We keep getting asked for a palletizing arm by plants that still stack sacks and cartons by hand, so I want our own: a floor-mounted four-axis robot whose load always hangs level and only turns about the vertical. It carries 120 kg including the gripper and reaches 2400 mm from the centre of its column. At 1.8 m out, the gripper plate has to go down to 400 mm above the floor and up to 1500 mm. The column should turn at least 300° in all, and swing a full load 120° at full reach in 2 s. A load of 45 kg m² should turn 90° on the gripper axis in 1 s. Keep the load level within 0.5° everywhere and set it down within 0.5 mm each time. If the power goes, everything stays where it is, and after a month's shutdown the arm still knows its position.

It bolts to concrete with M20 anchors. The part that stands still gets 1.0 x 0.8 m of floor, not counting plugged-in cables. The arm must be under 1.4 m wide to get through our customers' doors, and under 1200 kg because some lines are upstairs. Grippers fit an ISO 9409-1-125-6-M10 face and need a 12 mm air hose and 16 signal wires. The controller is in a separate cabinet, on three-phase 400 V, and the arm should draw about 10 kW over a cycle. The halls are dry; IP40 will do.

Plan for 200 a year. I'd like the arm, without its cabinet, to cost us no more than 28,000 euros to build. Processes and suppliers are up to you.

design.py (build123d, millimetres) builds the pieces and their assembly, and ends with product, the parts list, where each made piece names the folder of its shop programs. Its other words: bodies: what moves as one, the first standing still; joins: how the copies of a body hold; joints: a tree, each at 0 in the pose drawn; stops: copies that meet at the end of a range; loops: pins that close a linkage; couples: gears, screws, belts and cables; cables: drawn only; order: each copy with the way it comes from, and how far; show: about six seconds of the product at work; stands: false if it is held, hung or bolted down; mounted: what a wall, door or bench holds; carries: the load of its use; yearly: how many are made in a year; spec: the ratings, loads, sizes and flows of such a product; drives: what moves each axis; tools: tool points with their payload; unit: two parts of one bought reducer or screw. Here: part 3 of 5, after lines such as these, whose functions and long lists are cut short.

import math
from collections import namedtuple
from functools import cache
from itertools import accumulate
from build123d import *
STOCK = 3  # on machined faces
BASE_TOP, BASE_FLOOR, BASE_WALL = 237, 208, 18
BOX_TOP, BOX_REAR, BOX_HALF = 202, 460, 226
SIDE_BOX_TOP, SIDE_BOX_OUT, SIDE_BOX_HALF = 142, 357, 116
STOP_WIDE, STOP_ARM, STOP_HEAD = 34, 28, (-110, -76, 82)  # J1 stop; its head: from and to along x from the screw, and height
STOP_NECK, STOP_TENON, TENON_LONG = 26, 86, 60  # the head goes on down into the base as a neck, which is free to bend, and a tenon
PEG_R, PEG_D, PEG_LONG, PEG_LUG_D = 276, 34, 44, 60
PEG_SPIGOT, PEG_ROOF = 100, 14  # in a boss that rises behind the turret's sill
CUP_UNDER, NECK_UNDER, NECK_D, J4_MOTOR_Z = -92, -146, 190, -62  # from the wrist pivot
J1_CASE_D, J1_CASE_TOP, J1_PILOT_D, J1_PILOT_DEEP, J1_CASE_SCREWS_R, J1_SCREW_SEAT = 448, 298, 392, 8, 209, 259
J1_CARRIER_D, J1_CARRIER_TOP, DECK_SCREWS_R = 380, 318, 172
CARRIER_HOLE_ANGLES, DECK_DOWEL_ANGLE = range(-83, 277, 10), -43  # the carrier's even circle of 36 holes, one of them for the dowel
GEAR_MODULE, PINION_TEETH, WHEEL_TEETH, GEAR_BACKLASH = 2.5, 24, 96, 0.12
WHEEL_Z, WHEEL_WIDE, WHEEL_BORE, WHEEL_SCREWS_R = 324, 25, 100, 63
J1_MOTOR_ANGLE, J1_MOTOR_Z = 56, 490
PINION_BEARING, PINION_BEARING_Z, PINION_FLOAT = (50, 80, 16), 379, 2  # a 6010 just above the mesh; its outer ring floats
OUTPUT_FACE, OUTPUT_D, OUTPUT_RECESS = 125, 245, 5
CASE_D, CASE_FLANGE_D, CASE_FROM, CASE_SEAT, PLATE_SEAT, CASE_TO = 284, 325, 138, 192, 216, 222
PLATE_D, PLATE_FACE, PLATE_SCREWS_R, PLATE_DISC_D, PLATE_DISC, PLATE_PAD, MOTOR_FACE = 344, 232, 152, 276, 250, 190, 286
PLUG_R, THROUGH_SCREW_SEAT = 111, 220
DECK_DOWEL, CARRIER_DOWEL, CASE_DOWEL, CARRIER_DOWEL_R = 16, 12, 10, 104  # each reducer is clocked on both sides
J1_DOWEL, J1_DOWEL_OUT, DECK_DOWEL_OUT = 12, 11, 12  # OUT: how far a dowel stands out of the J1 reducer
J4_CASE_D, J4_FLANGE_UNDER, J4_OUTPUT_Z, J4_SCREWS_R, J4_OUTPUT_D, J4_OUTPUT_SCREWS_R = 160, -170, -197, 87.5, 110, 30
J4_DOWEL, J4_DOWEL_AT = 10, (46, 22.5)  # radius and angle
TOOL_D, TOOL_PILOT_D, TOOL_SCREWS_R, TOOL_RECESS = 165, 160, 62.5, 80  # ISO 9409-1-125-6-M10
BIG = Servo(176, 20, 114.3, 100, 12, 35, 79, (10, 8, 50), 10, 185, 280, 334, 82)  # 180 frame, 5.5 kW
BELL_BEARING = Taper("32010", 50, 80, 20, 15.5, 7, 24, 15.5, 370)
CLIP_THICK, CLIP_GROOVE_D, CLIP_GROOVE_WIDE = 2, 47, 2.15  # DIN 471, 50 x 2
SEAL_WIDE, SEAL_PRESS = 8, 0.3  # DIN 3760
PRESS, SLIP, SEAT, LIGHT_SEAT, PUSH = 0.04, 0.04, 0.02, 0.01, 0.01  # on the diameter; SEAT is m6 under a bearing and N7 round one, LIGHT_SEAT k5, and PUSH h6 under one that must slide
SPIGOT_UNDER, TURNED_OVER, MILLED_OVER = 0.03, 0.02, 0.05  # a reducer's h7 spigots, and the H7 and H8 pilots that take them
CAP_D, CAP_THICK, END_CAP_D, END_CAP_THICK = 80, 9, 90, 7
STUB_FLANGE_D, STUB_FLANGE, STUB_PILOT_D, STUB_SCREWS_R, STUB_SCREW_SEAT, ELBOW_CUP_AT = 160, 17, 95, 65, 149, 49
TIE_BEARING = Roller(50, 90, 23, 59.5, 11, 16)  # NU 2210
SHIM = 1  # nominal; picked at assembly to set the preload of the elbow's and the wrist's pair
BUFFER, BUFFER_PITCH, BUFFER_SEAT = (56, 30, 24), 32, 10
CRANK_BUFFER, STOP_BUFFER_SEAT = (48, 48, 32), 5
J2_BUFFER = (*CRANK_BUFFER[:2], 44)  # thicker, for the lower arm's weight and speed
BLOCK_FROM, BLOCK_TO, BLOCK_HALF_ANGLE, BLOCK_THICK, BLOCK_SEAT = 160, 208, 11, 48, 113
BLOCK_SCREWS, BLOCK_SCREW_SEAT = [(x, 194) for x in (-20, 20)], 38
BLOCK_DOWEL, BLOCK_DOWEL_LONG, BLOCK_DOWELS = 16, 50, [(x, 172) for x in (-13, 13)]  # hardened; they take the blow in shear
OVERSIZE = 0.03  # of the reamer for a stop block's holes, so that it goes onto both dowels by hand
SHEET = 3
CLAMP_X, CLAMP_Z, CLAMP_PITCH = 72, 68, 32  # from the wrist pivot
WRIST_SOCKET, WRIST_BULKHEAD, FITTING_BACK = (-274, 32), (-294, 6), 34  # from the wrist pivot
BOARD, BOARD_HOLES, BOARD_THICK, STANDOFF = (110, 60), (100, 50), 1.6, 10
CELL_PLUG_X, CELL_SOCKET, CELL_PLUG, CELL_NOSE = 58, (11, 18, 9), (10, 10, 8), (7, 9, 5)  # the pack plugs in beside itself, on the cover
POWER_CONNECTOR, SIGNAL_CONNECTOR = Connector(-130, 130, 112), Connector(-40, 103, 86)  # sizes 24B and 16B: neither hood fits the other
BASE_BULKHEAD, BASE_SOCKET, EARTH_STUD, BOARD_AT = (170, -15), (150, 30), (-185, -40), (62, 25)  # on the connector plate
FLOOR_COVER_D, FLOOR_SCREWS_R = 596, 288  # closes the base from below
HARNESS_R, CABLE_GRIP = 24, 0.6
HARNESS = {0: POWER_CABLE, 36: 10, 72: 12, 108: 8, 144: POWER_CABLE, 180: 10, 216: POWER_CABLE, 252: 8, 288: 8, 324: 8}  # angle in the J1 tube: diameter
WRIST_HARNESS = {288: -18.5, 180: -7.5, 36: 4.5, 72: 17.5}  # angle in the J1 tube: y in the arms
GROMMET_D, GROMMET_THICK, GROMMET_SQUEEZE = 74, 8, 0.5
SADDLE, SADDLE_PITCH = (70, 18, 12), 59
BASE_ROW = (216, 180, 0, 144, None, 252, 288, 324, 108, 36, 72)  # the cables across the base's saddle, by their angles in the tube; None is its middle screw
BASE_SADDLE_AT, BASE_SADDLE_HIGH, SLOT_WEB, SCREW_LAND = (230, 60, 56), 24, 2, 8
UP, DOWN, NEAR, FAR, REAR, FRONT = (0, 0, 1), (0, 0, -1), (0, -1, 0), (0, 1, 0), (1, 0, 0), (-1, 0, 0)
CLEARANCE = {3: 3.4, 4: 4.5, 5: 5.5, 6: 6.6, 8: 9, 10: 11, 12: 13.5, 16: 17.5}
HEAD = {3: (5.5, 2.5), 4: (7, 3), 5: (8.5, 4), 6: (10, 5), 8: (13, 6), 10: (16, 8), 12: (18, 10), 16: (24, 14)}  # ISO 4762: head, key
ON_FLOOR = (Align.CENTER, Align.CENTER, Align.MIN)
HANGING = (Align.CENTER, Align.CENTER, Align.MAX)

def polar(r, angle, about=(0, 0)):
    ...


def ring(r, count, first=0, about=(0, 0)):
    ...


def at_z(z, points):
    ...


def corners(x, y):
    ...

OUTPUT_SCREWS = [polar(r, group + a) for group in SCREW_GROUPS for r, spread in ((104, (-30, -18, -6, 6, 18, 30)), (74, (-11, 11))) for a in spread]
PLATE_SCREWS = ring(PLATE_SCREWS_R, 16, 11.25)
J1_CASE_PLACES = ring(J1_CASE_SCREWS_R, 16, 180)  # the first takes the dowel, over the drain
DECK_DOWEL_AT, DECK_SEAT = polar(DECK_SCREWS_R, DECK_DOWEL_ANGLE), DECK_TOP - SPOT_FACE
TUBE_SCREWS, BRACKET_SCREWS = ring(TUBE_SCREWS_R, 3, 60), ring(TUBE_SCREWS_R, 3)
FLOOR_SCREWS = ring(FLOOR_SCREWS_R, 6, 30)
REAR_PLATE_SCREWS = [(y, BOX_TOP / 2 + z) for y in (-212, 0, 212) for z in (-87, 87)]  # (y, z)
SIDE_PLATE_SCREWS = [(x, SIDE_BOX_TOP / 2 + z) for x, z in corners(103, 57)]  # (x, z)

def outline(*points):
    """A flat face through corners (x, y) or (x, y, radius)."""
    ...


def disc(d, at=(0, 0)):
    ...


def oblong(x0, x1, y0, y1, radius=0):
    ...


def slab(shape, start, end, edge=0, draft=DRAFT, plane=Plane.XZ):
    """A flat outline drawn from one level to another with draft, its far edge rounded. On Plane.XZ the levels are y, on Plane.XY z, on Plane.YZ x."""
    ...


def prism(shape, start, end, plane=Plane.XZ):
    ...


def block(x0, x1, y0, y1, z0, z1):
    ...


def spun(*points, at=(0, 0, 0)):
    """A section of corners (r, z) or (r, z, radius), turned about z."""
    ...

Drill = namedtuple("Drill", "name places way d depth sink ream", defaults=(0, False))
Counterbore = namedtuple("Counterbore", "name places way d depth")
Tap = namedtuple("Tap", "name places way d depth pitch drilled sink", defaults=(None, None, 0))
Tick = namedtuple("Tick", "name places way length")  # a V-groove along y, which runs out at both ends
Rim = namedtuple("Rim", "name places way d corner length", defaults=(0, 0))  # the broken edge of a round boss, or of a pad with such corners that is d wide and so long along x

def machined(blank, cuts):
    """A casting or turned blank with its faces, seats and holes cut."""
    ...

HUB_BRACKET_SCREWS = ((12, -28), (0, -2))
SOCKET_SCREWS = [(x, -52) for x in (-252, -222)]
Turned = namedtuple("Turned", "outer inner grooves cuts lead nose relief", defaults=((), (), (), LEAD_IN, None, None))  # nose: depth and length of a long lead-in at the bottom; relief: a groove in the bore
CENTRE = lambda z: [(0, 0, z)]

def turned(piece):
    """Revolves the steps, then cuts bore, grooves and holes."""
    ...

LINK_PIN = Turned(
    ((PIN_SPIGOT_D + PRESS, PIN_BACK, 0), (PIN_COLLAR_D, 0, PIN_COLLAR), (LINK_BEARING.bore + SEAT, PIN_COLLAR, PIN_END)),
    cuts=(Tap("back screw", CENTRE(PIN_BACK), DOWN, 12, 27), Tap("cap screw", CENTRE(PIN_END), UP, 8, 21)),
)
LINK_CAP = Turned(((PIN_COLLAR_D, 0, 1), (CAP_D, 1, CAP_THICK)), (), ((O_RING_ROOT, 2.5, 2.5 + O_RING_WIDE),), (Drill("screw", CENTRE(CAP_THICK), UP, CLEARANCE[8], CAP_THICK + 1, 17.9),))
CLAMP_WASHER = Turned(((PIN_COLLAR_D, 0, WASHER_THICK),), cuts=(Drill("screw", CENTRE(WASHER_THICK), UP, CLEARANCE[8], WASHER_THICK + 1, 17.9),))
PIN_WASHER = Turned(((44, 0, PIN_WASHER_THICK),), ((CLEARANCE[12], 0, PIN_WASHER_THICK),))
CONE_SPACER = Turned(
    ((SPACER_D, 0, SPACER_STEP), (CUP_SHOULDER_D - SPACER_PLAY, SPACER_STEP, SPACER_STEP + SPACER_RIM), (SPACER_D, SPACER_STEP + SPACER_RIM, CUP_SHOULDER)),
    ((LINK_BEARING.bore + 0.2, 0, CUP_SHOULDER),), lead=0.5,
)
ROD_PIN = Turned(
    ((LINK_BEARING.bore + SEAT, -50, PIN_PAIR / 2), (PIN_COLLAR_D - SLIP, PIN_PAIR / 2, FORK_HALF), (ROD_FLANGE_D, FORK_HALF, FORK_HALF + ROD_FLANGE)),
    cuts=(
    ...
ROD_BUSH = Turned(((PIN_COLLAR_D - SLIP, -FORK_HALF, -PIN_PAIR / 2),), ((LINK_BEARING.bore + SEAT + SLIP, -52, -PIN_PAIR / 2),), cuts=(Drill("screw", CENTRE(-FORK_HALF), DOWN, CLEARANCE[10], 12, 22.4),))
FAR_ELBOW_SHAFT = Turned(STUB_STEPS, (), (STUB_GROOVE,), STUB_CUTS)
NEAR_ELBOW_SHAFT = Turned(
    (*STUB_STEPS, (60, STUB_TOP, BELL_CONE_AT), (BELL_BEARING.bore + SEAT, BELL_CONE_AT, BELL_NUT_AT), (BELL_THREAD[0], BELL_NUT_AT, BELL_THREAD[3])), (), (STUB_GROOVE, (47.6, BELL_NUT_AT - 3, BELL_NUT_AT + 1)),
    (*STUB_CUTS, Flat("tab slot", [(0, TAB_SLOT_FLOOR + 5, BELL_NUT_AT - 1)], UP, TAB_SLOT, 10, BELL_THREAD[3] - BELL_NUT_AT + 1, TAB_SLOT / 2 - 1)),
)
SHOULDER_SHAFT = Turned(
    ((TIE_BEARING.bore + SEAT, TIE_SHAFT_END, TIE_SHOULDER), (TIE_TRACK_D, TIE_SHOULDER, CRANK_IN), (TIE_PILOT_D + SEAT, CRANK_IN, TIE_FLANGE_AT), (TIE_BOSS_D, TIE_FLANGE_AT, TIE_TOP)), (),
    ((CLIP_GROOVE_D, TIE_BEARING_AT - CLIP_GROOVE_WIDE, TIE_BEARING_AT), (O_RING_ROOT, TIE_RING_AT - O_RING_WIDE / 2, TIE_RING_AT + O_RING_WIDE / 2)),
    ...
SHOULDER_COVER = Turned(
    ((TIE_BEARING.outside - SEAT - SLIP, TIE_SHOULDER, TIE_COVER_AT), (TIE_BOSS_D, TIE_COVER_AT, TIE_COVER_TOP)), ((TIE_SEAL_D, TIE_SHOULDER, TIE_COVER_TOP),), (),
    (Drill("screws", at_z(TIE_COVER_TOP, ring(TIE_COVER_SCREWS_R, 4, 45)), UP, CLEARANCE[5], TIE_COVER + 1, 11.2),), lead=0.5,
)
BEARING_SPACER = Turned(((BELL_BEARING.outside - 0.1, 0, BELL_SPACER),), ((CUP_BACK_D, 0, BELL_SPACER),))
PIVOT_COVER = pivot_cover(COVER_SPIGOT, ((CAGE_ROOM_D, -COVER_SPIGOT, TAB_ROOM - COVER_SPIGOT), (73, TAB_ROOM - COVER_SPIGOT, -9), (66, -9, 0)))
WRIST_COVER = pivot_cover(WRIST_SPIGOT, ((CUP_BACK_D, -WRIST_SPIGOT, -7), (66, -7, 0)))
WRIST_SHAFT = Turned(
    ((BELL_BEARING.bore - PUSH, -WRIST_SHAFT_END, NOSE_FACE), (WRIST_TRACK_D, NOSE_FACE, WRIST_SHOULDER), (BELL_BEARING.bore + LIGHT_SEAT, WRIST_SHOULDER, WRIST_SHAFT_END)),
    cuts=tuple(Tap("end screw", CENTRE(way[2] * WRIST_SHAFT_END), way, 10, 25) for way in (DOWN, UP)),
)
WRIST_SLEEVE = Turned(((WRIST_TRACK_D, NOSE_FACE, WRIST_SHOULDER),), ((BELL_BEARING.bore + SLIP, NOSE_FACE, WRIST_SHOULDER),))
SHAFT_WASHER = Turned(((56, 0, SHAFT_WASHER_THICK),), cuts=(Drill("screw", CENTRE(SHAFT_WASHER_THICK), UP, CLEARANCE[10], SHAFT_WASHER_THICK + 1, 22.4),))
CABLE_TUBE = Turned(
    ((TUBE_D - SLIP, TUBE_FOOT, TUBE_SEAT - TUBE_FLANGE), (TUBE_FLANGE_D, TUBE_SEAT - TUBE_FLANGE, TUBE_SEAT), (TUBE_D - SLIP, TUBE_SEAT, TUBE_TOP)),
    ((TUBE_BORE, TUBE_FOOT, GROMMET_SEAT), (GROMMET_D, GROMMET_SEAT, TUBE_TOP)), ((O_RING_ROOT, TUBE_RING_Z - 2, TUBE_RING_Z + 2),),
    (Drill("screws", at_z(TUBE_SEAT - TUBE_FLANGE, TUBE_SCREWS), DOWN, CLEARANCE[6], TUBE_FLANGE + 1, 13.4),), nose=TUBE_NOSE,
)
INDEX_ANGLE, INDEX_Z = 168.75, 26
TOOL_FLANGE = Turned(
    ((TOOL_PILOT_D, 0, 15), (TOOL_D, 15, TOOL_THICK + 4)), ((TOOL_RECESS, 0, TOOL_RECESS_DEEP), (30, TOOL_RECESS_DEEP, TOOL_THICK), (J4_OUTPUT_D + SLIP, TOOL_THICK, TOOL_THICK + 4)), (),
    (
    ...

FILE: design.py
STOP_PEG = Turned(((PEG_D - SEAT, -PEG_LONG, PEG_SPIGOT),), cuts=(Tap("screw", CENTRE(PEG_SPIGOT), UP, 10, 20),))  # solid, and tempered to 42 HRC
PINION_Z, PINION_SCREW_SEAT = WHEEL_Z - 2 - J1_MOTOR_Z, -BIG.shaft_long - 29  # from the motor's face
PINION_WIDE, KEYWAY_DEEP, KEYWAY_TO = WHEEL_WIDE + 4, 3.3, -71
KEYWAY_RUN_OUT = (43.5, -BIG.shaft_long, KEYWAY_TO)  # the slotting tool drops its chip here, and the bore's wheel runs out

PINION_SHOULDER = PINION_BEARING_Z - J1_MOTOR_Z
PINION_CLIP = PINION_SHOULDER + PINION_BEARING[2]
J1_PINION = Turned(
    ((GEAR_MODULE * (PINION_TEETH + 2), PINION_Z, PINION_Z + PINION_WIDE), (53.5, PINION_Z + PINION_WIDE, PINION_SHOULDER), (PINION_BEARING[0] + SEAT, PINION_SHOULDER, PINION_CLIP + 8), (PINION_BEARING[0] - 0.2, PINION_CLIP + 8, -10)),
    ((18, PINION_Z, PINION_SCREW_SEAT), (CLEARANCE[10], PINION_SCREW_SEAT, -BIG.shaft_long), (BIG.shaft + 0.02, -BIG.shaft_long, -10)),
    ((CLIP_GROOVE_D, PINION_CLIP, PINION_CLIP + CLIP_GROOVE_WIDE),), lead=0.3, relief=KEYWAY_RUN_OUT,
)
J1_WHEEL = Turned(
    ((GEAR_MODULE * (WHEEL_TEETH + 2), 0, WHEEL_WIDE),), ((WHEEL_BORE, 0, WHEEL_WIDE),), (),
    (Drill("screws", at_z(WHEEL_WIDE, ring(WHEEL_SCREWS_R, 6)), UP, CLEARANCE[8], WHEEL_WIDE + 1),),
)


def make_link_pin():
    return turned(LINK_PIN)


def make_link_cap():
    return turned(LINK_CAP)


def make_clamp_washer():
    return turned(CLAMP_WASHER)


def make_pin_washer():
    return turned(PIN_WASHER)


def make_rod_pin():
    return turned(ROD_PIN)


def make_rod_bush():
    return turned(ROD_BUSH)


def make_near_elbow_shaft():
    return turned(NEAR_ELBOW_SHAFT)


def make_far_elbow_shaft():
    return turned(FAR_ELBOW_SHAFT)


def make_shoulder_shaft():
    return turned(SHOULDER_SHAFT)


def make_shoulder_cover():
    return turned(SHOULDER_COVER)


def make_wrist_cover():
    return turned(WRIST_COVER)


def make_bearing_spacer():
    return turned(BEARING_SPACER)


def make_pivot_cover():
    return turned(PIVOT_COVER)


def make_wrist_shaft():
    return turned(WRIST_SHAFT)


def make_wrist_sleeve():
    return turned(WRIST_SLEEVE)


def make_shaft_washer():
    return turned(SHAFT_WASHER)


def make_cone_spacer():
    return turned(CONE_SPACER)


def make_cable_tube():
    return turned(CABLE_TUBE)


def make_tool_flange():
    return turned(TOOL_FLANGE)


def make_stop_peg():
    return turned(STOP_PEG)


def tooth_gaps(teeth, z0, z1):
    """The gaps of an involute gear, 20 degrees; a tooth lies on +x."""
    pitch, pressure = GEAR_MODULE * teeth / 2, math.radians(20)
    base, root, tip = pitch * math.cos(pressure), pitch - 1.25 * GEAR_MODULE, pitch + GEAR_MODULE + 0.5
    involute = lambda r: math.tan(a := math.acos(min(base / r, 1))) - a
    half_gap = lambda r: math.degrees((math.pi * GEAR_MODULE + GEAR_BACKLASH) / (4 * pitch) - involute(pitch) + involute(r))
    radii = [max(base, root) + (tip - max(base, root)) * k / 4 for k in range(5)]
    with BuildPart() as gap:
        with BuildSketch(Plane.XY.offset(z0)) as shape:
            with BuildLine():
                flanks = [[polar(r, 180 / teeth + side * half_gap(r)) for r in radii] for side in (-1, 1)]
                feet = [polar(root, 180 / teeth + side * half_gap(root)) for side in (-1, 1)] if root < base else []
                Spline(*flanks[0])
                Spline(*flanks[1])
                Polyline(flanks[0][0], *feet, flanks[1][0])
                Line(flanks[0][-1], flanks[1][-1])
            make_face()
        extrude(shape.sketch, z1 - z0)
    return [gap.part.rotate(Axis.Z, 360 * k / teeth) for k in range(teeth)]


def make_j1_pinion():
    with BuildPart() as pinion:
        add(turned(J1_PINION))
        add(tooth_gaps(PINION_TEETH, PINION_Z, PINION_Z + PINION_WIDE), mode=Mode.SUBTRACT)
        add(block(0, BIG.shaft / 2 + KEYWAY_DEEP, -BIG.key[0] / 2, BIG.key[0] / 2, KEYWAY_TO, 0), mode=Mode.SUBTRACT)
    return pinion.part


def make_j1_wheel():
    with BuildPart() as wheel:
        add(turned(J1_WHEEL))
        add(tooth_gaps(WHEEL_TEETH, 0, WHEEL_WIDE), mode=Mode.SUBTRACT)
    return wheel.part


# ---------------------------------------------------------------- motor plate: z is the distance from the middle plane
PLATE_PARTING, PLATE_ROOM_D, PLATE_ROOM_TO, PLUG_SEAT = 224, 244, 239, PLATE_DISC + STOCK - 1
PLINTH, PLINTH_TOP, PAD_DRAFT, PAD_CORNER = 197, 259, 9, 24  # the motor's pad flares down to a low step
PAD_FLARE = (MOTOR_FACE - PLINTH_TOP + 1) * math.tan(math.radians(PAD_DRAFT))


@cache
def motor_plate_outside():
    flat, half, plinth = Plane.XY, PLATE_PAD / 2, PLINTH / 2
    with BuildPart() as casting:
        add(slab(disc(PLATE_D + 2 * STOCK), PLATE_PARTING, PLATE_SEAT - STOCK, plane=flat))
        add(slab(disc(PLATE_D + 2 * STOCK), PLATE_PARTING, PLATE_FACE + STOCK, plane=flat))
        add(slab(disc(PLATE_DISC_D + 2 * STOCK), PLATE_FACE, PLATE_DISC + STOCK, plane=flat))
        add(slab(oblong(-plinth, plinth, -plinth, plinth, 26), PLATE_DISC, PLINTH_TOP, 1.5, 3, flat))
        add(slab(oblong(-half, half, -half, half, PAD_CORNER), PLINTH_TOP - 1, MOTOR_FACE + STOCK, 0, PAD_DRAFT, flat))
    return casting.part


def motor_plate_core():
    room, pilot, floor = PLATE_ROOM_D / 2 - STOCK, BIG.pilot / 2 - STOCK, PLATE_ROOM_TO - STOCK
    return spun((0, PLATE_SEAT - 30), (room - 2, PLATE_SEAT - 30), (room, PLATE_PARTING), (room - 0.5, floor), (pilot, floor), (pilot - 2, MOTOR_FACE + 30), (0, MOTOR_FACE + 30))


MOTOR_PLATE = Turned(
    ((PLATE_D, PLATE_SEAT, PLATE_FACE), (PLATE_DISC_D, PLATE_FACE, MOTOR_FACE)),
    ((CASE_D + TURNED_OVER, PLATE_SEAT, CASE_TO), (PLATE_ROOM_D, CASE_TO, PLATE_ROOM_TO), (BIG.pilot, PLATE_ROOM_TO, MOTOR_FACE)), (),
    (
        Drill("plate screws", at_z(PLATE_FACE, PLATE_SCREWS), UP, CLEARANCE[12], PLATE_FACE - PLATE_SEAT + 1),
        Tap("motor screws", at_z(MOTOR_FACE, ring(BIG.bolt_r, 4, 45)), UP, 12, 29),
        Rim("edge of pad", CENTRE(MOTOR_FACE), UP, PLATE_PAD - 2 * PAD_FLARE, PAD_CORNER - PAD_FLARE, PLATE_PAD - 2 * PAD_FLARE),
        Rim("edge of disc", CENTRE(PLATE_DISC + STOCK), UP, PLATE_DISC_D),
        Counterbore("plug seats", at_z(PLATE_DISC + STOCK, ring(PLUG_R, 2, 90)), UP, 24, 1),
        Tap("fill and drain", at_z(PLUG_SEAT, ring(PLUG_R, 2, 90)), UP, 16, 18, 1.5, 21),
    ),
)


def make_motor_plate():
    with BuildPart() as plate:
        add(motor_plate_outside())
        add(motor_plate_core(), mode=Mode.SUBTRACT)
        add(turned(MOTOR_PLATE._replace(cuts=())), mode=Mode.INTERSECT)
    return machined(plate.part, MOTOR_PLATE.cuts)


# ---------------------------------------------------------------- blocks: an outline, a thickness along z, and holes
Block = namedtuple("Block", "shape thick cuts")


def solid_block(piece):
    with BuildPart() as blank:
        with BuildSketch() as shape:
            add(outline(*piece.shape))
        extrude(shape.sketch, piece.thick)
    return machined(blank.part, piece.cuts)


def flank(side):
    """Middle and normal of a flank of the stop block, in its own plane."""
    angle = 90 + side * BLOCK_HALF_ANGLE
    return (*polar((BLOCK_FROM + BLOCK_TO) / 2, angle), BLOCK_THICK / 2), (*polar(1, angle + side * 90), 0)


def buffer_block(size, screws, seat, d=6):
    top = at_z(size[2], [(x, 0) for x in screws])
    return Block([(x, y, 4) for x, y in corners(size[0] / 2, size[1] / 2)], size[2], (Drill("screws", top, UP, CLEARANCE[d], size[2] + 1), Counterbore("screw heads", top, UP, HEAD[d][0] + 1.5, size[2] - seat)))


ARM_BUFFER = buffer_block(BUFFER, (-BUFFER_PITCH / 2, BUFFER_PITCH / 2), BUFFER_SEAT)
# At full speed and load a stop buffer gives up to 65% of its thickness, at under 145 kN; the low head of its screw lies deeper than that. It is renewed after such a blow.
CRANK_BUFFER_BLOCK, J2_BUFFER_BLOCK = (buffer_block(size, (0,), STOP_BUFFER_SEAT) for size in (CRANK_BUFFER, J2_BUFFER))
STOP_BLOCK = Block(
    [(*polar(r, 90 + side * BLOCK_HALF_ANGLE), 2) for r, side in ((BLOCK_FROM, 1), (BLOCK_FROM, -1), (BLOCK_TO + 4, -1), (BLOCK_TO + 4, 1))], BLOCK_THICK,
    (
        Drill("screws", at_z(BLOCK_THICK, BLOCK_SCREWS), UP, CLEARANCE[10], BLOCK_THICK + 1),
        Counterbore("screw heads", at_z(BLOCK_THICK, BLOCK_SCREWS), UP, 17, BLOCK_THICK - BLOCK_SCREW_SEAT),
        Drill("dowels", at_z(0, BLOCK_DOWELS), DOWN, BLOCK_DOWEL + OVERSIZE, BLOCK_DOWEL_LONG / 2 + 0.5, 0, True),  # blind, so the dowels are shut in
        Tick("zero mark", [(0, 183, BLOCK_THICK)], UP, 58),
        *[Tap("buffer screw", [flank(side)[0]], flank(side)[1], 6, 9, None, 11) for side in (-1, 1)],
    ),
)
# The stop is the fuse, of soft steel: in a runaway its neck bends and its arm twists at under 100 kN, and it takes J1's 3.7 kJ in 45 mm. It is then renewed.
# Peg, turret and base bear 150 kN.
HEAD_FROM, HEAD_TO, HEAD_TOP = STOP_HEAD
J1_STOP = Block(  # x from its screw, y up
    (
        (HEAD_FROM, -STOP_TENON, 4), (HEAD_FROM + TENON_LONG, -STOP_TENON, 4), (HEAD_FROM + TENON_LONG, -STOP_NECK, 2), (HEAD_TO, -STOP_NECK, 11), (HEAD_TO, 0, 11),
        (20, 0, 2), (20, STOP_ARM, 2), (HEAD_TO, STOP_ARM, 11), (HEAD_TO, HEAD_TOP, 4), (HEAD_FROM, HEAD_TOP, 4),
    ), STOP_WIDE,
    (Drill("screw", [(0, STOP_ARM, STOP_WIDE / 2)], FAR, CLEARANCE[16], STOP_ARM + 1),),
)
INDEX_THICK, POINTER_THICK = 20, 12
INDEX_BLOCK = Block(((TOOL_D / 2, -12, 1), (TOOL_D / 2 + 12, -12, 2), (TOOL_D / 2 + 12, 12, 2), (TOOL_D / 2, 12, 1)), INDEX_THICK, (Drill("screw", [(TOOL_D / 2 + 12, 0, INDEX_THICK / 2)], REAR, CLEARANCE[6], 13, 13.4),))
ZERO_POINTER = Block(((J4_CASE_D / 2 + 0.5, -12, 1), (97, -12, 2), (97, 12, 2), (J4_CASE_D / 2 + 0.5, 12, 1)), POINTER_THICK, (Drill("screw", [(J4_SCREWS_R, 0, POINTER_THICK)], UP, CLEARANCE[8], POINTER_THICK + 1),))


def cable_slot(width, mouth, floor):
    """Corners (across, along) of a slot with a round floor."""
    return [(-width / 2, mouth), (-width / 2, floor, width / 2 - 0.1), (width / 2, floor, width / 2 - 0.1), (width / 2, mouth)]


def grommet_slot(angle, width):
    mouth = math.sqrt((GROMMET_D / 2 - 0.1) ** 2 - (width / 2) ** 2)
    return [(*polar(v, angle + 90, polar(u, angle)), *radius) for v, u, *radius in cable_slot(width, mouth, HARNESS_R - width / 2)]


GROMMET = Block([corner for angle, d in HARNESS.items() for corner in grommet_slot(angle, d - CABLE_GRIP)], GROMMET_THICK, ())  # the cables go in from its rim


def saddle_block(slots, length, high, screws):
    """A comb over cables {angle in the tube: place}; x is the robot's y, and y stands on the seat."""
    teeth = [(y + v, *rest) for angle, y in slots.items() for v, *rest in cable_slot(HARNESS[angle], 0, HARNESS[angle] - CABLE_GRIP)]
    shape = [(-length / 2, 0), *teeth, (length / 2, 0), (length / 2, high, 1), (-length / 2, high, 1)]
    return Block(shape, SADDLE[2], (Drill("screws", [(y, high, SADDLE[2] / 2) for y in screws], FAR, CLEARANCE[5], high + 1),))


CABLE_SADDLE = saddle_block(WRIST_HARNESS, *SADDLE[:2], (-SADDLE_PITCH / 2, SADDLE_PITCH / 2))
ROW = (None, *BASE_ROW, None)
ROW_EDGES = [0, *accumulate(HARNESS.get(angle, SCREW_LAND) + SLOT_WEB for angle in ROW)]
ROW_PLACES = [(a + b - ROW_EDGES[-1]) / 2 for a, b in zip(ROW_EDGES, ROW_EDGES[1:])]
BASE_SLOTS = {angle: y for angle, y in zip(ROW, ROW_PLACES) if angle is not None}
BASE_SADDLE_SCREWS = [y for angle, y in zip(ROW, ROW_PLACES) if angle is None]
BASE_SADDLE = saddle_block(BASE_SLOTS, ROW_EDGES[-1], BASE_SADDLE_HIGH, BASE_SADDLE_SCREWS)


def make_base_saddle():
    return solid_block(BASE_SADDLE)


def make_grommet():
    return solid_block(GROMMET)


def make_cable_saddle():
    return solid_block(CABLE_SADDLE)


def make_arm_buffer():
    return solid_block(ARM_BUFFER)


def make_crank_buffer():
    return solid_block(CRANK_BUFFER_BLOCK)


def make_j2_buffer():
    return solid_block(J2_BUFFER_BLOCK)


def make_stop_block():
    return solid_block(STOP_BLOCK)


def make_j1_stop():
    return solid_block(J1_STOP)


def make_index_block():
    return solid_block(INDEX_BLOCK)


def make_zero_pointer():
    return solid_block(ZERO_POINTER)


# ---------------------------------------------------------------- sheet pieces: outline, round holes (d, places), windows, tapped holes, and a flange on the +x side
Sheet = namedtuple("Sheet", "shape holes windows cuts flange thick", defaults=((), (), None, SHEET))
Flange = namedtuple("Flange", "x half angle length")  # where the bend starts, half its width, the straight length beyond it
BEND_R = 3


def rounded_rectangle(length, width, radius, at=(0, 0)):
    return [(at[0] + x, at[1] + y, radius) for x, y in corners(length / 2, width / 2)]


def sheet_piece(piece):
    with BuildPart() as plate:
        with BuildSketch() as shape:
            add(outline(*piece.shape))
            for d, places in piece.holes:
                with Locations(*places):
                    Circle(d / 2, mode=Mode.SUBTRACT)
            for window in piece.windows:
                add(outline(*window), mode=Mode.SUBTRACT)
        extrude(shape.sketch, piece.thick)
        if flange := piece.flange:
            root = Plane.YZ.offset(flange.x) * oblong(-flange.half, flange.half, 0, SHEET)
            hinge = Axis((flange.x, 0, SHEET + BEND_R if flange.angle > 0 else -BEND_R), (0, -flange.angle, 0))
            revolve(root, hinge, abs(flange.angle))
            extrude(root.rotate(hinge, abs(flange.angle)), flange.length)
    return machined(plate.part, piece.cuts) if piece.cuts else plate.part


CONNECTORS = (POWER_CONNECTOR, SIGNAL_CONNECTOR)
CONNECTOR_SCREWS = [(c.y + dy, dz) for c in CONNECTORS for dy, dz in corners(16, c.screws / 2)]
STANDOFFS = corners(BOARD_HOLES[0] / 2, BOARD_HOLES[1] / 2)
BRACKET_HALF, BRACKET_FOOT, BRACKET_BOLTS = ROW_EDGES[-1] / 2 + 1, 24, [(-13, y) for y in (-55, 0, 55)]
BRACKET_BEND_Z, SADDLE_IN = BASE_SADDLE_AT[2] - BEND_R - SHEET, BOX_REAR - BASE_SADDLE_AT[0]
CLAMP_BRACKET = Sheet(  # on the back of the connector plate, x upward; its long leg carries the harness's fixed saddle
    ((-BRACKET_FOOT, -BRACKET_HALF, 4), (0, -BRACKET_HALF), (0, BRACKET_HALF), (-BRACKET_FOOT, BRACKET_HALF, 4)), ((CLEARANCE[6], BRACKET_BOLTS),), (),
    (Tap("saddle screws", [(BEND_R + SHEET, y, SADDLE_IN) for y in BASE_SADDLE_SCREWS], REAR, 5, SHEET + 2),), Flange(0, BRACKET_HALF, 90, SADDLE_IN + 4),
)
BRACKET_HOLES = [(BASE_SADDLE_AT[1] + y, BRACKET_BEND_Z + x - BOX_TOP / 2) for x, y in BRACKET_BOLTS]
PANEL_LONG, PANEL_HIGH, PANEL_CORNER = 2 * BOX_HALF - 4, BOX_TOP - 8, 6
CONNECTOR_PLATE = Sheet(  # x is the robot's y between its edges
    rounded_rectangle(PANEL_LONG, PANEL_HIGH, PANEL_CORNER),
    ((CLEARANCE[6], [(y, z - BOX_TOP / 2) for y, z in REAR_PLATE_SCREWS]), (CLEARANCE[6], [EARTH_STUD, *BRACKET_HOLES]), (CLEARANCE[4], CONNECTOR_SCREWS), (20.5, [BASE_BULKHEAD, BASE_SOCKET])),
    [rounded_rectangle(35, c.window, 3, (c.y, 0)) for c in CONNECTORS],
    (
        Tap("standoffs", [(BOARD_AT[0] + x, BOARD_AT[1] + y, 0) for x, y in STANDOFFS], DOWN, 3, SHEET + 2),
        *[Rim("edge", CENTRE(z), way, PANEL_HIGH, PANEL_CORNER, PANEL_LONG) for z, way in ((SHEET, UP), (0, DOWN))],
    ),
)
SHIM_R, SHIM_NOTCH = STUB_FLANGE_D / 2 - 1, STUB_PILOT_D / 2 + 0.3
ELBOW_SHIM = Sheet(  # one half
    ((SHIM_R, 0.5), (SHIM_R, SHIM_R, SHIM_R - 1), (-SHIM_R, SHIM_R, SHIM_R - 1), (-SHIM_R, 0.5), (-SHIM_NOTCH, 0.5), (-SHIM_NOTCH, SHIM_NOTCH, SHIM_NOTCH - 1), (SHIM_NOTCH, SHIM_NOTCH, SHIM_NOTCH - 1), (SHIM_NOTCH, 0.5)),
    ((CLEARANCE[10], ring(STUB_SCREWS_R, 6, 30)[:3]),), thick=SHIM,
)
FLOOR_COVER = Sheet(rounded_rectangle(FLOOR_COVER_D, FLOOR_COVER_D, FLOOR_COVER_D / 2 - 6), ((CLEARANCE[6], FLOOR_SCREWS),))
BATTERY_SCREWS, CELL_SOCKET_SCREWS = [(0, y) for y in (-34, 34)], [(x, -CELL_SOCKET[1] / 2) for x in (-10, 10)]
BATTERY_COVER = Sheet(  # z points into the base
    rounded_rectangle(2 * SIDE_BOX_HALF, SIDE_BOX_TOP - 10, 6), ((CLEARANCE[6], [(x, z - SIDE_BOX_TOP / 2) for x, z in SIDE_PLATE_SCREWS]),), (),
    (Tap("battery screws", at_z(SHEET, [*BATTERY_SCREWS, *[(CELL_PLUG_X + x, y) for x, y in CELL_SOCKET_SCREWS]]), UP, 3, SHEET + 2),),
)
SOCKET_PLATE = Sheet(((-312, -64, 6), (-210, -64, 6), (-210, -36, 6), (-254, -10, 10), (-254, 52, 8), (-312, 52, 8)), ((CLEARANCE[6], SOCKET_SCREWS), (20.5, [WRIST_SOCKET, WRIST_BULKHEAD])))
NOSE_CLAMP = Sheet(((-15, -29, 4), (16, -29), (16, 29), (-15, 29, 4)), ((CLEARANCE[6], [(0, -CLAMP_PITCH / 2), (0, CLAMP_PITCH / 2)]),), flange=Flange(16, 29, -35, 16))
HARNESS_BRACKET = Sheet(
    ((-60, -60, 50), (20, -60, 20), (56, -36, 10), (68, -36), (68, 36), (56, 36, 10), (20, 60, 20), (-60, 60, 50)),
    ((CLEARANCE[6], BRACKET_SCREWS), (GROMMET_D - 8, [(0, 0)])), (),
    (Drill("cable tie holes", [(68 + BEND_R + SHEET, y, 40) for y in (-14, 14)], REAR, 8, SHEET + 1),), Flange(68, 36, 90, 52),
)
HUB_BRACKET = Sheet(  # on the lower arm's trefoil
    ((-17, 13, 2), (-17, -9, 4), (4, -42, 6), (20, -42, 6), (20, -13), (26, -13), (26, 13)), ((CLEARANCE[6], HUB_BRACKET_SCREWS),), (),
    (Drill("cable tie hole", [(26 + BEND_R + SHEET, 0, 52)], REAR, 8, SHEET + 1),), Flange(26, 13, 90, 56),
)


def make_hub_bracket():
    return sheet_piece(HUB_BRACKET)


def make_connector_plate():
    return sheet_piece(CONNECTOR_PLATE)


def make_clamp_bracket():
    return sheet_piece(CLAMP_BRACKET)


def make_elbow_shim():
    return sheet_piece(ELBOW_SHIM)


def make_floor_cover():
    return sheet_piece(FLOOR_COVER)


def make_battery_cover():
    return sheet_piece(BATTERY_COVER)


def make_socket_plate():
    return sheet_piece(SOCKET_PLATE)


def make_nose_clamp():
    return sheet_piece(NOSE_CLAMP)


def make_harness_bracket():
    return sheet_piece(HARNESS_BRACKET)


def make_encoder_board():
    """Joins the four encoder cables to the signal connector, and feeds them from the battery"""
    with BuildPart() as board:
        with BuildSketch() as shape:
            Rectangle(*BOARD)
            with GridLocations(*BOARD_HOLES, 2, 2):
                Circle(1.6, mode=Mode.SUBTRACT)
        extrude(shape.sketch, BOARD_THICK)
    return board.part


# ---------------------------------------------------------------- bought: servo motors, with the flange on z = 0 and the sockets toward -y
Plug = namedtuple("Plug", "d thread reach outlet")
POWER_PLUG, WRIST_POWER_PLUG, SIGNAL_PLUG = Plug(42, 32, 70, 50), Plug(34, 23, 44, 38), Plug(32, 20, 42, 36)  # three threads: no power plug fits an encoder


def sockets(m):
    """(plug, distance from the axis, z) of a motor's power and encoder sockets."""
    if m is BIG:
        return (POWER_PLUG, 108, m.body + 30), (SIGNAL_PLUG, 77, m.brake + 20)
    return (WRIST_POWER_PLUG, 70, m.body + 18), (SIGNAL_PLUG, 58, m.brake + 20)


def socket_stub(plug, seat, z, root):
    half = plug.d / 2 + 1
    return [block(-half, half, -seat, -root, z - half, z + half), Solid.make_cylinder(plug.thread / 2, 12, Plane((0, -seat, z), z_dir=NEAR))]


def make_servo_stator(m):
    notch, half = m.bolt_r / math.sqrt(2) - HEAD[m.bolt][0] / 2 - 3, m.frame / 2
    with BuildPart() as stator:
        with BuildSketch() as flange:
            RectangleRounded(m.frame, m.frame, 16)
            with PolarLocations(m.bolt_r, 4, 45):
                Circle(CLEARANCE[m.bolt] / 2, mode=Mode.SUBTRACT)
        extrude(flange.sketch, m.flange)
        for z0, z1, size in ((m.flange, m.body - 16, m.frame - 6), (m.body - 16, m.body, m.frame)):
            with BuildSketch(Plane.XY.offset(z0)) as frame:
                Rectangle(size, size)
                with Locations(*corners(notch + half / 2, notch + half / 2)):
                    RectangleRounded(half, half, 10, mode=Mode.SUBTRACT)
                if size < m.frame:
                    with PolarLocations(size / 2, 4):
                        with Locations(*[(0, side * (notch - k)) for side in (-1, 1) for k in (6, 13, 20)]):
                            Rectangle(8, 3, mode=Mode.SUBTRACT)
            extrude(frame.sketch, z1 - z0)
        with BuildSketch(Plane.XY.offset(m.flange)) as panels:  # between the corner rails the barrel shows
            with PolarLocations(half, 4):
                Rectangle(half / 2, 2 * (notch - 23))
            Circle(half - 3.5, mode=Mode.SUBTRACT)
        extrude(panels.sketch, m.body - 16 - m.flange, mode=Mode.SUBTRACT)
        head, key = HEAD[m.bolt // 2]
        with BuildSketch(Plane.XY.offset(m.body)) as tie_screws:
            with Locations(*[Location((0, 0, 0), turn) for turn in range(0, 360, 90)]):
                with Locations((head / 2 + 1.5 - notch, half - head / 2 - 1)):
                    Circle(head / 2)
                    RegularPolygon(key / 2, 6, major_radius=False, mode=Mode.SUBTRACT)
        extrude(tie_screws.sketch, m.bolt / 2)
        Cylinder(m.pilot / 2 - SLIP / 2, 4, align=HANGING)
        add(spun((m.pilot / 2 + 1.5, 0), (m.pilot / 2 + 5.5, 0), (m.pilot / 2 + 5.5, 2.3), (m.pilot / 2 + 1.5, 2.3)), mode=Mode.SUBTRACT)
        add(spun((0, -4), (m.shaft / 2 + 0.1, -4), (m.shaft / 2 + 0.1, m.flange + 8), (0.28 * m.frame, m.flange + 8), (0.28 * m.frame, m.body - 18), (m.shaft / 2 + 0.1, m.body - 18), (m.shaft / 2 + 0.1, m.body), (0, m.body)), mode=Mode.SUBTRACT)
    return stator.part


def make_servo_rotor(m):
    wide, high, long = m.key
    r, drum, disc_z = m.shaft / 2, 0.28 * m.frame - 1, m.body + 20
    with BuildPart() as rotor:
        add(spun((0, -m.shaft_long), (r - 1, -m.shaft_long), (r, 1 - m.shaft_long), (r, m.flange + 9), (drum, m.flange + 9), (drum, m.body - 19), (r, m.body - 19), (r, disc_z), (drum, disc_z), (drum, disc_z + 6), (6, disc_z + 6), (6, m.brake + 20), (0, m.brake + 20)))
        with BuildSketch(Plane.YZ.offset(r + KEYWAY_DEEP - 0.3 - high)) as keyway:
            with Locations((0, key_z(m))):
                SlotOverall(long, wide, rotation=90)
        extrude(keyway.sketch, high, mode=Mode.SUBTRACT)
    return machined(rotor.part, rotor_cuts(m))


def key_z(m):
    return 10 - m.shaft_long + m.key[2] / 2


def rotor_cuts(m):
    return [Tap("end screw", CENTRE(-m.shaft_long), DOWN, m.end_screw, 2.5 * m.end_screw)]


def make_servo_brake(m):
    r, room = m.frame / 2, 0.28 * m.frame + 1
    with BuildPart() as brake:
        add(spun((m.shaft / 2 + 1, m.body), (r, m.body), (r, m.brake - 16), (r - 14, m.brake), (7, m.brake), (7, m.body + 27), (room, m.body + 27), (room, m.body + 19), (m.shaft / 2 + 1, m.body + 19)))
        grooves = [(turn, k * r / 13) for turn, spread in ((0, 7), (90, 6), (180, 7)) for k in range(-spread, spread + 1)]
        for floor, deep in ((m.body + 6, 7), (m.brake - 2, 0.28 * r)):  # along the rim, and on across the end
            with BuildSketch(Plane.XY.offset(floor)) as fins:
                with Locations(*[Location((0, 0, 0), turn) * Pos(math.sqrt(r * r - y * y), y) for turn, y in grooves]):
                    Rectangle(2 * deep, r / 30)
            extrude(fins.sketch, m.brake - floor, mode=Mode.SUBTRACT)
        add(socket_stub(*sockets(m)[0], r - 12))
    return brake.part


def make_servo_encoder(m):
    with BuildPart() as encoder:
        add(spun((7, m.brake), (m.cap / 2 + 8, m.brake), (m.cap / 2 + 8, m.brake + 14, 3), (m.cap / 2, m.brake + 16), (m.cap / 2, m.length, 5), (0, m.length), (0, m.brake + 22), (7, m.brake + 22)))
        with Locations((0, 0, m.brake)):
            with PolarLocations(m.cap / 2 + 2, 13, -30, 260):  # ribs round the cap
                Box(8, 2.5, 0.7 * (m.length - m.brake), align=ON_FLOOR)
        add(socket_stub(*sockets(m)[1], 20))
    return encoder.part


def make_angled_plug(plug):
    """On its socket's shoulder at z = 0; the cable leaves along +x."""
    r = plug.d / 2
    with BuildPart() as body:
        add(spun((plug.thread / 2, 0), (r, 0), (r, 14), (r - 3, 15), (r - 3, 19), (r - 1, 20), (r - 1, plug.reach - r), (r - 4, plug.reach - r + 1), (r - 4, plug.reach), (0, plug.reach), (0, 13), (plug.thread / 2, 13)))
        with Locations((0, 0, plug.reach)):
            Sphere(r - 3, rotation=(0, 35, 40))
        add(Solid.make_cylinder(r - 5, plug.outlet - 14, Plane((0, 0, plug.reach), z_dir=REAR)))
        with BuildSketch(Plane.YZ.offset(plug.outlet - 14)) as gland:
            with Locations((0, plug.reach)):
                RegularPolygon(r - 3, 6)
        extrude(gland.sketch, 14)
    return body.part


def make_key(m):
    wide, high, long = m.key
    with BuildPart() as key:
        with BuildSketch() as shape:
            SlotOverall(long, wide, rotation=90)
        extrude(shape.sketch, high)
    return key.part


# ---------------------------------------------------------------- bought: cycloidal reducers
# Their discs, crankshafts and shaft seals aren't drawn, and each main bearing is one plain ring
MAIN_BEARING = 18  # section of a main bearing


def make_main_bearing(bore, size=MAIN_BEARING):
    with BuildPart() as bearing:
        add(spun((bore / 2 + 0.1, 0, 1), (bore / 2 + size, 0, 1), (bore / 2 + size, size, 1), (bore / 2 + 0.1, size, 1)))
    return bearing.part

def bearing_room(bore, levels, size=MAIN_BEARING):
    return [spun((bore / 2, z), (bore / 2 + size, z), (bore / 2 + size, z + size), (bore / 2, z + size)) for z in levels]


def groove_ring(r0, r1, z0, z1):
    return spun((r0, z0), (r1, z0), (r1, z1), (r0, z1))


J1_MAIN, J1_MAIN_Z, J1_BODY_D, J1_MAIN_SIZE = 364, (240, 272), 372, 12
CENTRE_BEARING, CENTRE_BEARING_Z = 105, (254, 282)
J1_CASE_CUTS = [
    Drill("screws", at_z(J1_CASE_TOP, J1_CASE_PLACES[1:]), UP, CLEARANCE[12], 70),
    Counterbore("screw heads", at_z(J1_CASE_TOP, J1_CASE_PLACES[1:]), UP, 20, J1_CASE_TOP - J1_SCREW_SEAT),
    Drill("dowel", at_z(BASE_TOP, J1_CASE_PLACES[:1]), DOWN, J1_DOWEL, 2 * J1_DOWEL - J1_DOWEL_OUT),
]
J1_CARRIER_CUTS = [
    Tap("deck screws", [(*polar(DECK_SCREWS_R, a), J1_CARRIER_TOP) for a in CARRIER_HOLE_ANGLES if a != DECK_DOWEL_ANGLE], UP, 16, 28, None, 32),
    Drill("dowel", at_z(J1_CARRIER_TOP, [DECK_DOWEL_AT]), UP, DECK_DOWEL, 2 * DECK_DOWEL - DECK_DOWEL_OUT),
]
CENTRE_GEAR_CUTS = [Tap("wheel screws", at_z(WHEEL_Z, ring(WHEEL_SCREWS_R, 6)), UP, 8, 18, None, 20)]


def make_j1_reducer_case():
    r, pilot, bore = J1_CASE_D / 2, (J1_PILOT_D - SPIGOT_UNDER) / 2, J1_BODY_D / 2 + 1
    with BuildPart() as case:
        add(spun((bore, BASE_TOP - J1_PILOT_DEEP), (pilot - 1, BASE_TOP - J1_PILOT_DEEP), (pilot, BASE_TOP - J1_PILOT_DEEP + 1), (pilot, BASE_TOP), (r, BASE_TOP), (r, J1_CASE_TOP), (bore, J1_CASE_TOP)))
        with BuildSketch(Plane.XY.offset(272)) as notches:
            with PolarLocations(r, 16):
                RectangleRounded(54, 56, 14)
        extrude(notches.sketch, 30, mode=Mode.SUBTRACT)
        add([*bearing_room(J1_MAIN, J1_MAIN_Z, J1_MAIN_SIZE), groove_ring(pilot - 2.3, pilot + 1, BASE_TOP - 5.5, BASE_TOP - 1.5)], mode=Mode.SUBTRACT)
    return machined(case.part, J1_CASE_CUTS)


def make_j1_reducer_carrier():
    r, body, top = (J1_CARRIER_D - SPIGOT_UNDER) / 2, J1_BODY_D / 2, J1_CARRIER_TOP
    with BuildPart() as carrier:
        add(spun((43, 230), (body, 230), (body, J1_CASE_TOP + 1), (r, J1_CASE_TOP + 1), (r, top - 1), (r - 1, top), (76, top), (76, 299), (59, 299), (59, 249), (43, 249)))
        add([*bearing_room(J1_MAIN, J1_MAIN_Z, J1_MAIN_SIZE), *bearing_room(CENTRE_BEARING, CENTRE_BEARING_Z, J1_MAIN_SIZE), groove_ring(r - 2.3, r + 1, top - 10, top - 6)], mode=Mode.SUBTRACT)
    return machined(carrier.part, J1_CARRIER_CUTS)


def make_j1_centre_gear():
    spigot = (WHEEL_BORE - SLIP) / 2
    with BuildPart() as gear:
        add(spun((42, 250), (58, 250), (58, 300), (75, 300), (75, WHEEL_Z), (spigot, WHEEL_Z), (spigot, WHEEL_Z + 19), (spigot - 1, WHEEL_Z + 20), (42, WHEEL_Z + 20)))
        add(bearing_room(CENTRE_BEARING, CENTRE_BEARING_Z, J1_MAIN_SIZE), mode=Mode.SUBTRACT)
    return machined(gear.part, CENTRE_GEAR_CUTS)


SHOULDER_MAIN, SHOULDER_MAIN_Z = 232, (146, 196)
CARRIER_DOWEL_HOLE = Drill("dowel", [(0, CARRIER_DOWEL_R, OUTPUT_FACE)], DOWN, CARRIER_DOWEL, CARRIER_DOWEL + 2)
J2_CARRIER_CUTS = [Tap("arm screws", at_z(OUTPUT_FACE, OUTPUT_SCREWS), DOWN, 12, 28), CARRIER_DOWEL_HOLE]
J3_CARRIER_CUTS = [Drill("crank screws", at_z(236, OUTPUT_SCREWS), UP, CLEARANCE[12], 112), Counterbore("screw heads", at_z(236, OUTPUT_SCREWS), UP, 19, 236 - THROUGH_SCREW_SEAT), CARRIER_DOWEL_HOLE]


def make_shoulder_reducer_case():
    r, bore = (CASE_D - SPIGOT_UNDER) / 2, OUTPUT_D / 2 + 0.5
    with BuildPart() as case:
        add(spun((bore, CASE_FROM), (r - 2, CASE_FROM), (r, CASE_FROM + 2), (r, CASE_SEAT), (CASE_FLANGE_D / 2, CASE_SEAT), (CASE_FLANGE_D / 2, PLATE_SEAT), (r, PLATE_SEAT), (r, CASE_TO - 1), (r - 1, CASE_TO), (bore, CASE_TO)))
        add([*bearing_room(SHOULDER_MAIN, SHOULDER_MAIN_Z), groove_ring(128.5, 132.5, CASE_TO - 2.3, CASE_TO)], mode=Mode.SUBTRACT)
    return machined(case.part, [Drill("screws", at_z(PLATE_SEAT, PLATE_SCREWS), UP, CLEARANCE[12], 25), Drill("dowel", [(0, PLATE_SCREWS_R, CASE_SEAT)], DOWN, CASE_DOWEL, CASE_DOWEL + 2)])


def make_shoulder_reducer_carrier(cuts):
    r = (OUTPUT_D - SPIGOT_UNDER) / 2
    with BuildPart() as carrier:
        add(spun((0, OUTPUT_FACE), (r - 1, OUTPUT_FACE), (r, OUTPUT_FACE + 1), (r, CASE_TO - 2), (118, CASE_TO - 2), (118, 236), (29, 236), (29, 160), (0, 160)))
        add([*bearing_room(SHOULDER_MAIN, SHOULDER_MAIN_Z), groove_ring(113.2, 117.2, OUTPUT_FACE, OUTPUT_FACE + 2.3)], mode=Mode.SUBTRACT)
    return machined(carrier.part, cuts)


def input_screw_seat(m):
    return -m.shaft_long - 2 * m.end_screw


def make_input_gear(m):
    """The reducer's own input gear, on the motor's shaft; z as on the motor."""
    hub, end, tip, head = 0.8 * m.shaft, -m.shaft_long, -m.shaft_long - 42, HEAD[m.end_screw][0] / 2 + 0.5
    with BuildPart() as gear:
        add(spun((m.shaft / 2, -8), (hub, -8), (hub, end - 7), (0.52 * m.shaft, end - 7), (0.52 * m.shaft, tip), (head, tip), (head, input_screw_seat(m)), (CLEARANCE[m.end_screw] / 2, input_screw_seat(m)), (CLEARANCE[m.end_screw] / 2, end), (m.shaft / 2, end)))
        add(block(0, m.shaft / 2 + KEYWAY_DEEP, -m.key[0] / 2, m.key[0] / 2, end + 6, 0), mode=Mode.SUBTRACT)
        add(groove_ring(m.shaft / 2 - 1, m.shaft / 2 + KEYWAY_DEEP + 0.5, end, end + 7), mode=Mode.SUBTRACT)
    return gear.part


J4_MAIN, J4_MAIN_Z, J4_MAIN_SIZE = 122, (-182, -142), 11
J4_SCREWS = ring(J4_SCREWS_R, 16, INDEX_ANGLE)
J4_CARRIER_CUTS = [Tap("flange screws", at_z(J4_OUTPUT_Z, ring(J4_OUTPUT_SCREWS_R, 8)), DOWN, 10, 21), Drill("dowel", at_z(J4_OUTPUT_Z, [polar(*J4_DOWEL_AT)]), DOWN, J4_DOWEL, 10)]


def make_j4_reducer_case():
    r = (J4_CASE_D - SLIP) / 2
    with BuildPart() as case:
        add(spun((66, -191), (r, -191), (r, J4_FLANGE_UNDER), (NECK_D / 2, J4_FLANGE_UNDER), (NECK_D / 2, NECK_UNDER), (r, NECK_UNDER), (r, -127), (r - 1, -126), (66, -126)))
        add([*bearing_room(J4_MAIN, J4_MAIN_Z, J4_MAIN_SIZE), groove_ring(r - 2.3, r + 1, -139, -135)], mode=Mode.SUBTRACT)
    return machined(case.part, [Drill("screws", at_z(J4_FLANGE_UNDER, J4_SCREWS), DOWN, CLEARANCE[8], 25)])


def make_j4_reducer_carrier():
    r = J4_OUTPUT_D / 2
    with BuildPart() as carrier:
        add(spun((0, J4_OUTPUT_Z), (r - 1, J4_OUTPUT_Z), (r, J4_OUTPUT_Z + 1), (r, -188), (65, -188), (65, -116), (18.6, -116), (18.6, -164), (0, -164)))
        add(bearing_room(J4_MAIN, J4_MAIN_Z, J4_MAIN_SIZE), mode=Mode.SUBTRACT)
    return machined(carrier.part, J4_CARRIER_CUTS)


# ---------------------------------------------------------------- bought: bearings, seals and fasteners
def raceway(b):
    """Radius of the outer raceway at the outer ring's back, and its slope."""
    slope = math.tan(math.radians(b.angle))
    return b.outside / 2 - 2 - b.cup * slope, slope


def make_cup(b):
    """Outer ring of a taper roller bearing: its back on z = 0."""
    r, slope = raceway(b)
    with BuildPart() as cup:
        add(spun((r, 0), (b.outside / 2, 0, 1), (b.outside / 2, b.cup), (r + b.cup * slope, b.cup)))
    return cup.part


def make_cone(b):
    """Inner ring with its rollers: its back on z = width."""
    r, slope = raceway(b)
    low, high, across = 0.14 * b.width, 0.8 * b.width, b.roller / math.cos(math.radians(b.angle))
    seat = lambda z: r + z * slope - across + 0.3
    with BuildPart() as cone:
        add(spun((b.bore / 2, 0), (seat(low) + 1, 0), (seat(low) + 1, low), (seat(low), low), (seat(high), high), (seat(high) + 1.5, high), (seat(high) + 1.5, b.width), (b.bore / 2, b.width, 1)))
        with PolarLocations(r + b.width * 0.47 * slope - across / 2 - 0.05, b.rollers):
            with Locations((0, 0, b.width * 0.47)):
                Cylinder(b.roller / 2, 0.56 * b.width, rotation=(0, b.angle, 0))
    return cone.part


def make_ball_ring(outer, balls=14, ball=8.8):
    """A ring of the pinion's bearing; the inner one carries the balls."""
    bore, outside, width = PINION_BEARING
    pitch_r = (bore + outside) / 4
    r0, r1 = (pitch_r + 2.6, outside / 2) if outer else (bore / 2, pitch_r - 2.6)
    with BuildPart() as race:
        add(spun((r0, 0, 1), (r1, 0, 1), (r1, width, 1), (r0, width, 1)))
        with Locations((0, 0, width / 2)):
            if outer:
                Torus(pitch_r, (ball + SLIP) / 2, mode=Mode.SUBTRACT)
            else:
                with PolarLocations(pitch_r, balls):
                    Sphere(ball / 2)
    return race.part


def make_roller_ring(outer, b=TIE_BEARING):
    """A ring of a cylindrical roller bearing; the outer one carries the rollers between its ribs, and the inner one is plain."""
    r, rib = b.raceway / 2 + 0.02, 0.2 * b.width
    with BuildPart() as race:
        if outer:
            track = r + b.roller - 0.3
            add(spun((track - 2, 0), (b.outside / 2, 0, 1), (b.outside / 2, b.width, 1), (track - 2, b.width), (track - 2, b.width - rib), (track, b.width - rib), (track, rib), (track - 2, rib)))
            with Locations((0, 0, b.width / 2)):
                with PolarLocations(r + b.roller / 2, b.rollers):
                    Cylinder(b.roller / 2, b.width - 2 * rib - 0.2)
        else:
            add(spun((b.bore / 2, 0, 1), (b.raceway / 2, 0, 1), (b.raceway / 2, b.width, 1), (b.bore / 2, b.width, 1)))
    return race.part


def make_lip_seal(shaft, outside, width):
    """Its air side on z = 0."""
    r, h = shaft / 2, (outside + SEAL_PRESS - shaft) / 2
    shell = [(r + a * h, b * width) for a, b in ((0.93, 0), (1, 0.1), (1, 0.9), (0.93, 1), (0.76, 1), (0.72, 0.28))]
    lip = [(r + a * width, b * width) for a, b in ((0.3, 0.28), (0.3, 0.56), (0.4, 0.7), (0.3, 0.95), (0.23, 0.95), (0, 0.72), (0.2, 0.28), (0.22, 0))]
    with BuildPart() as seal:
        add(spun(*shell, *lip))
    return seal.part


def make_end_cap(d=END_CAP_D, thick=END_CAP_THICK):
    with BuildPart() as cap:
        Cylinder((d + SEAL_PRESS) / 2, thick, align=ON_FLOOR)
        Cylinder(d / 2 - 3, thick - 2, align=ON_FLOOR, mode=Mode.SUBTRACT)
    return cap.part


def make_o_ring(bore, cord=3):
    with BuildPart() as o_ring:
        Torus((bore + cord) / 2, cord / 2)
    return o_ring.part


def make_circlip():
    with BuildPart() as clip:
        with BuildSketch() as shape:
            with Locations((0, 1)):
                Circle(CLIP_GROOVE_D / 2 + 4)
            Circle(CLIP_GROOVE_D / 2, mode=Mode.SUBTRACT)
            Rectangle(5, CLIP_GROOVE_D, align=(Align.CENTER, Align.MAX), mode=Mode.SUBTRACT)
        extrude(shape.sketch, CLIP_THICK)
    return clip.part


TAB_THICK, TAB_WIDE, TAB_DISH, TAB_ROOT_D, TAB_TIP_D, TAB_INNER = 1.25, 6, 25, 61, 74, 22.5  # MB10
NUT_THICK, NUT_D = 11, 70  # KM10


def make_tab_washer():
    """Its outer tabs are dished toward the nut."""
    r, root, tip = BELL_BEARING.bore / 2 + 0.1, TAB_ROOT_D / 2, TAB_TIP_D / 2
    rise = (tip - root) * math.tan(math.radians(TAB_DISH))
    with BuildPart() as washer:
        add(spun((r, 0), (root, 0), (tip, rise), (tip, rise + TAB_THICK), (root, TAB_THICK), (r, TAB_THICK)))
        with BuildSketch() as gaps:
            Circle(tip + 1)
            Circle(root + 0.5, mode=Mode.SUBTRACT)
            with PolarLocations(tip, 13):
                Rectangle(tip, TAB_WIDE, mode=Mode.SUBTRACT)
        extrude(gaps.sketch, rise + 2 * TAB_THICK, mode=Mode.SUBTRACT)
        add(block(-TAB_WIDE / 2, TAB_WIDE / 2, TAB_INNER, r + 1, 0, TAB_THICK))
    return washer.part


def make_slotted_nut():
    r, face = NUT_D / 2, TAB_ROOT_D / 2
    with BuildPart() as nut:
        add(spun((BELL_BEARING.bore / 2, 0), (face, 0), (r, (r - face) * math.tan(math.radians(30))), (r, NUT_THICK), (BELL_BEARING.bore / 2, NUT_THICK)))
        with PolarLocations(r, 4):
            Box(5, TAB_WIDE, NUT_THICK, align=ON_FLOOR, mode=Mode.SUBTRACT)
    return nut.part


def hexagon(across, z0, z1):
    return prism(outline(*ring(across / math.sqrt(3), 6)), z0, z1, Plane.XY)


@cache
def make_cap_screw(d, length):
    head, key = HEAD[d]
    with BuildPart() as screw:
        add(spun((0, -length), (d / 2 - 0.5, -length), (d / 2, 0.5 - length), (d / 2, 0), (head / 2, 0), (head / 2, 0.9 * d), (head / 2 - 0.1 * d, d), (0, d)))
        add(hexagon(key, 0.45 * d, d), mode=Mode.SUBTRACT)
    return screw.part


@cache
def make_countersunk_screw(d, length):
    with BuildPart() as screw:
        add(spun((0, -length), (d / 2 - 0.5, -length), (d / 2, 0.5 - length), (d / 2, -0.618 * d), (1.118 * d, 0), (0, 0)))
        add(hexagon(HEAD[d][1] - 1 - (d > 8), -0.44 * d, 0), mode=Mode.SUBTRACT)
    return screw.part


def make_washer(bore, outside, thick):
    with BuildPart() as washer:
        Cylinder(outside / 2, thick, align=ON_FLOOR)
        Cylinder(bore / 2, thick, align=ON_FLOOR, mode=Mode.SUBTRACT)
    return washer.part


def make_button_screw():
    with BuildPart() as screw:
        add(spun((0, -12), (2.5, -12), (3, -11.5), (3, 0), (5.25, 0), (5.25, 0.6), (4.4, 2.1, 4), (2.3, 3.3), (0, 3.3)))
        add(hexagon(4, 1.2, 3.3), mode=Mode.SUBTRACT)
    return screw.part


def make_nut(d, across, high):
    with BuildPart() as nut:
        add(hexagon(across, 0, high))
        Cylinder(d / 2, high, align=ON_FLOOR, mode=Mode.SUBTRACT)
    return nut.part


def make_dowel(d, length=None):
    length = length or 2 * d
    with BuildPart() as dowel:
        add(spun((0, 0), (0.4 * d, 0), (d / 2, 0.1 * d), (d / 2, length - 0.1 * d), (0.4 * d, length), (0, length)))
    return dowel.part


def make_grease_plug():
    with BuildPart() as plug:
        Cylinder(8, 10, align=HANGING)
        add(hexagon(8, -5, 0), mode=Mode.SUBTRACT)
    return plug.part


def make_fill_plug():
    with BuildPart() as plug:
        add(spun((0, -12), (8, -12), (8, 0), (10.5, 0), (10.5, 4.5), (0, 4.5)))
        add(hexagon(8, -3, 4.5), mode=Mode.SUBTRACT)
    return plug.part


# ---------------------------------------------------------------- bought: connectors and battery, on their panel's face at z = 0
def make_harness_connector(c):
    half = c.screws / 2
    with BuildPart() as housing:
        with BuildSketch() as flange:
            RectangleRounded(44, c.screws + 12, 4)
            with GridLocations(32, c.screws, 2, 2):
                Circle(CLEARANCE[4] / 2, mode=Mode.SUBTRACT)
        extrude(flange.sketch, 5)
        Box(43, c.screws - 10, 29, align=ON_FLOOR)
        Box(34, c.window - 4, 22, align=HANGING)
        with Locations((0, 0, 12)):
            Box(35, c.screws - 20, 17, align=ON_FLOOR, mode=Mode.SUBTRACT)
        for end in (-1, 1):  # locking levers
            for x in (-24, 21):
                add(prism(outline(*[(end * (half + y), z, 3) for y, z in ((-23, 12), (-9, 10), (15, 36), (7, 44), (-23, 42))]), x, x + 3, Plane.YZ))
            add(block(-22, 22, end * (half + 7) - 1.5, end * (half + 7) + 1.5, 34, 41))
    return housing.part
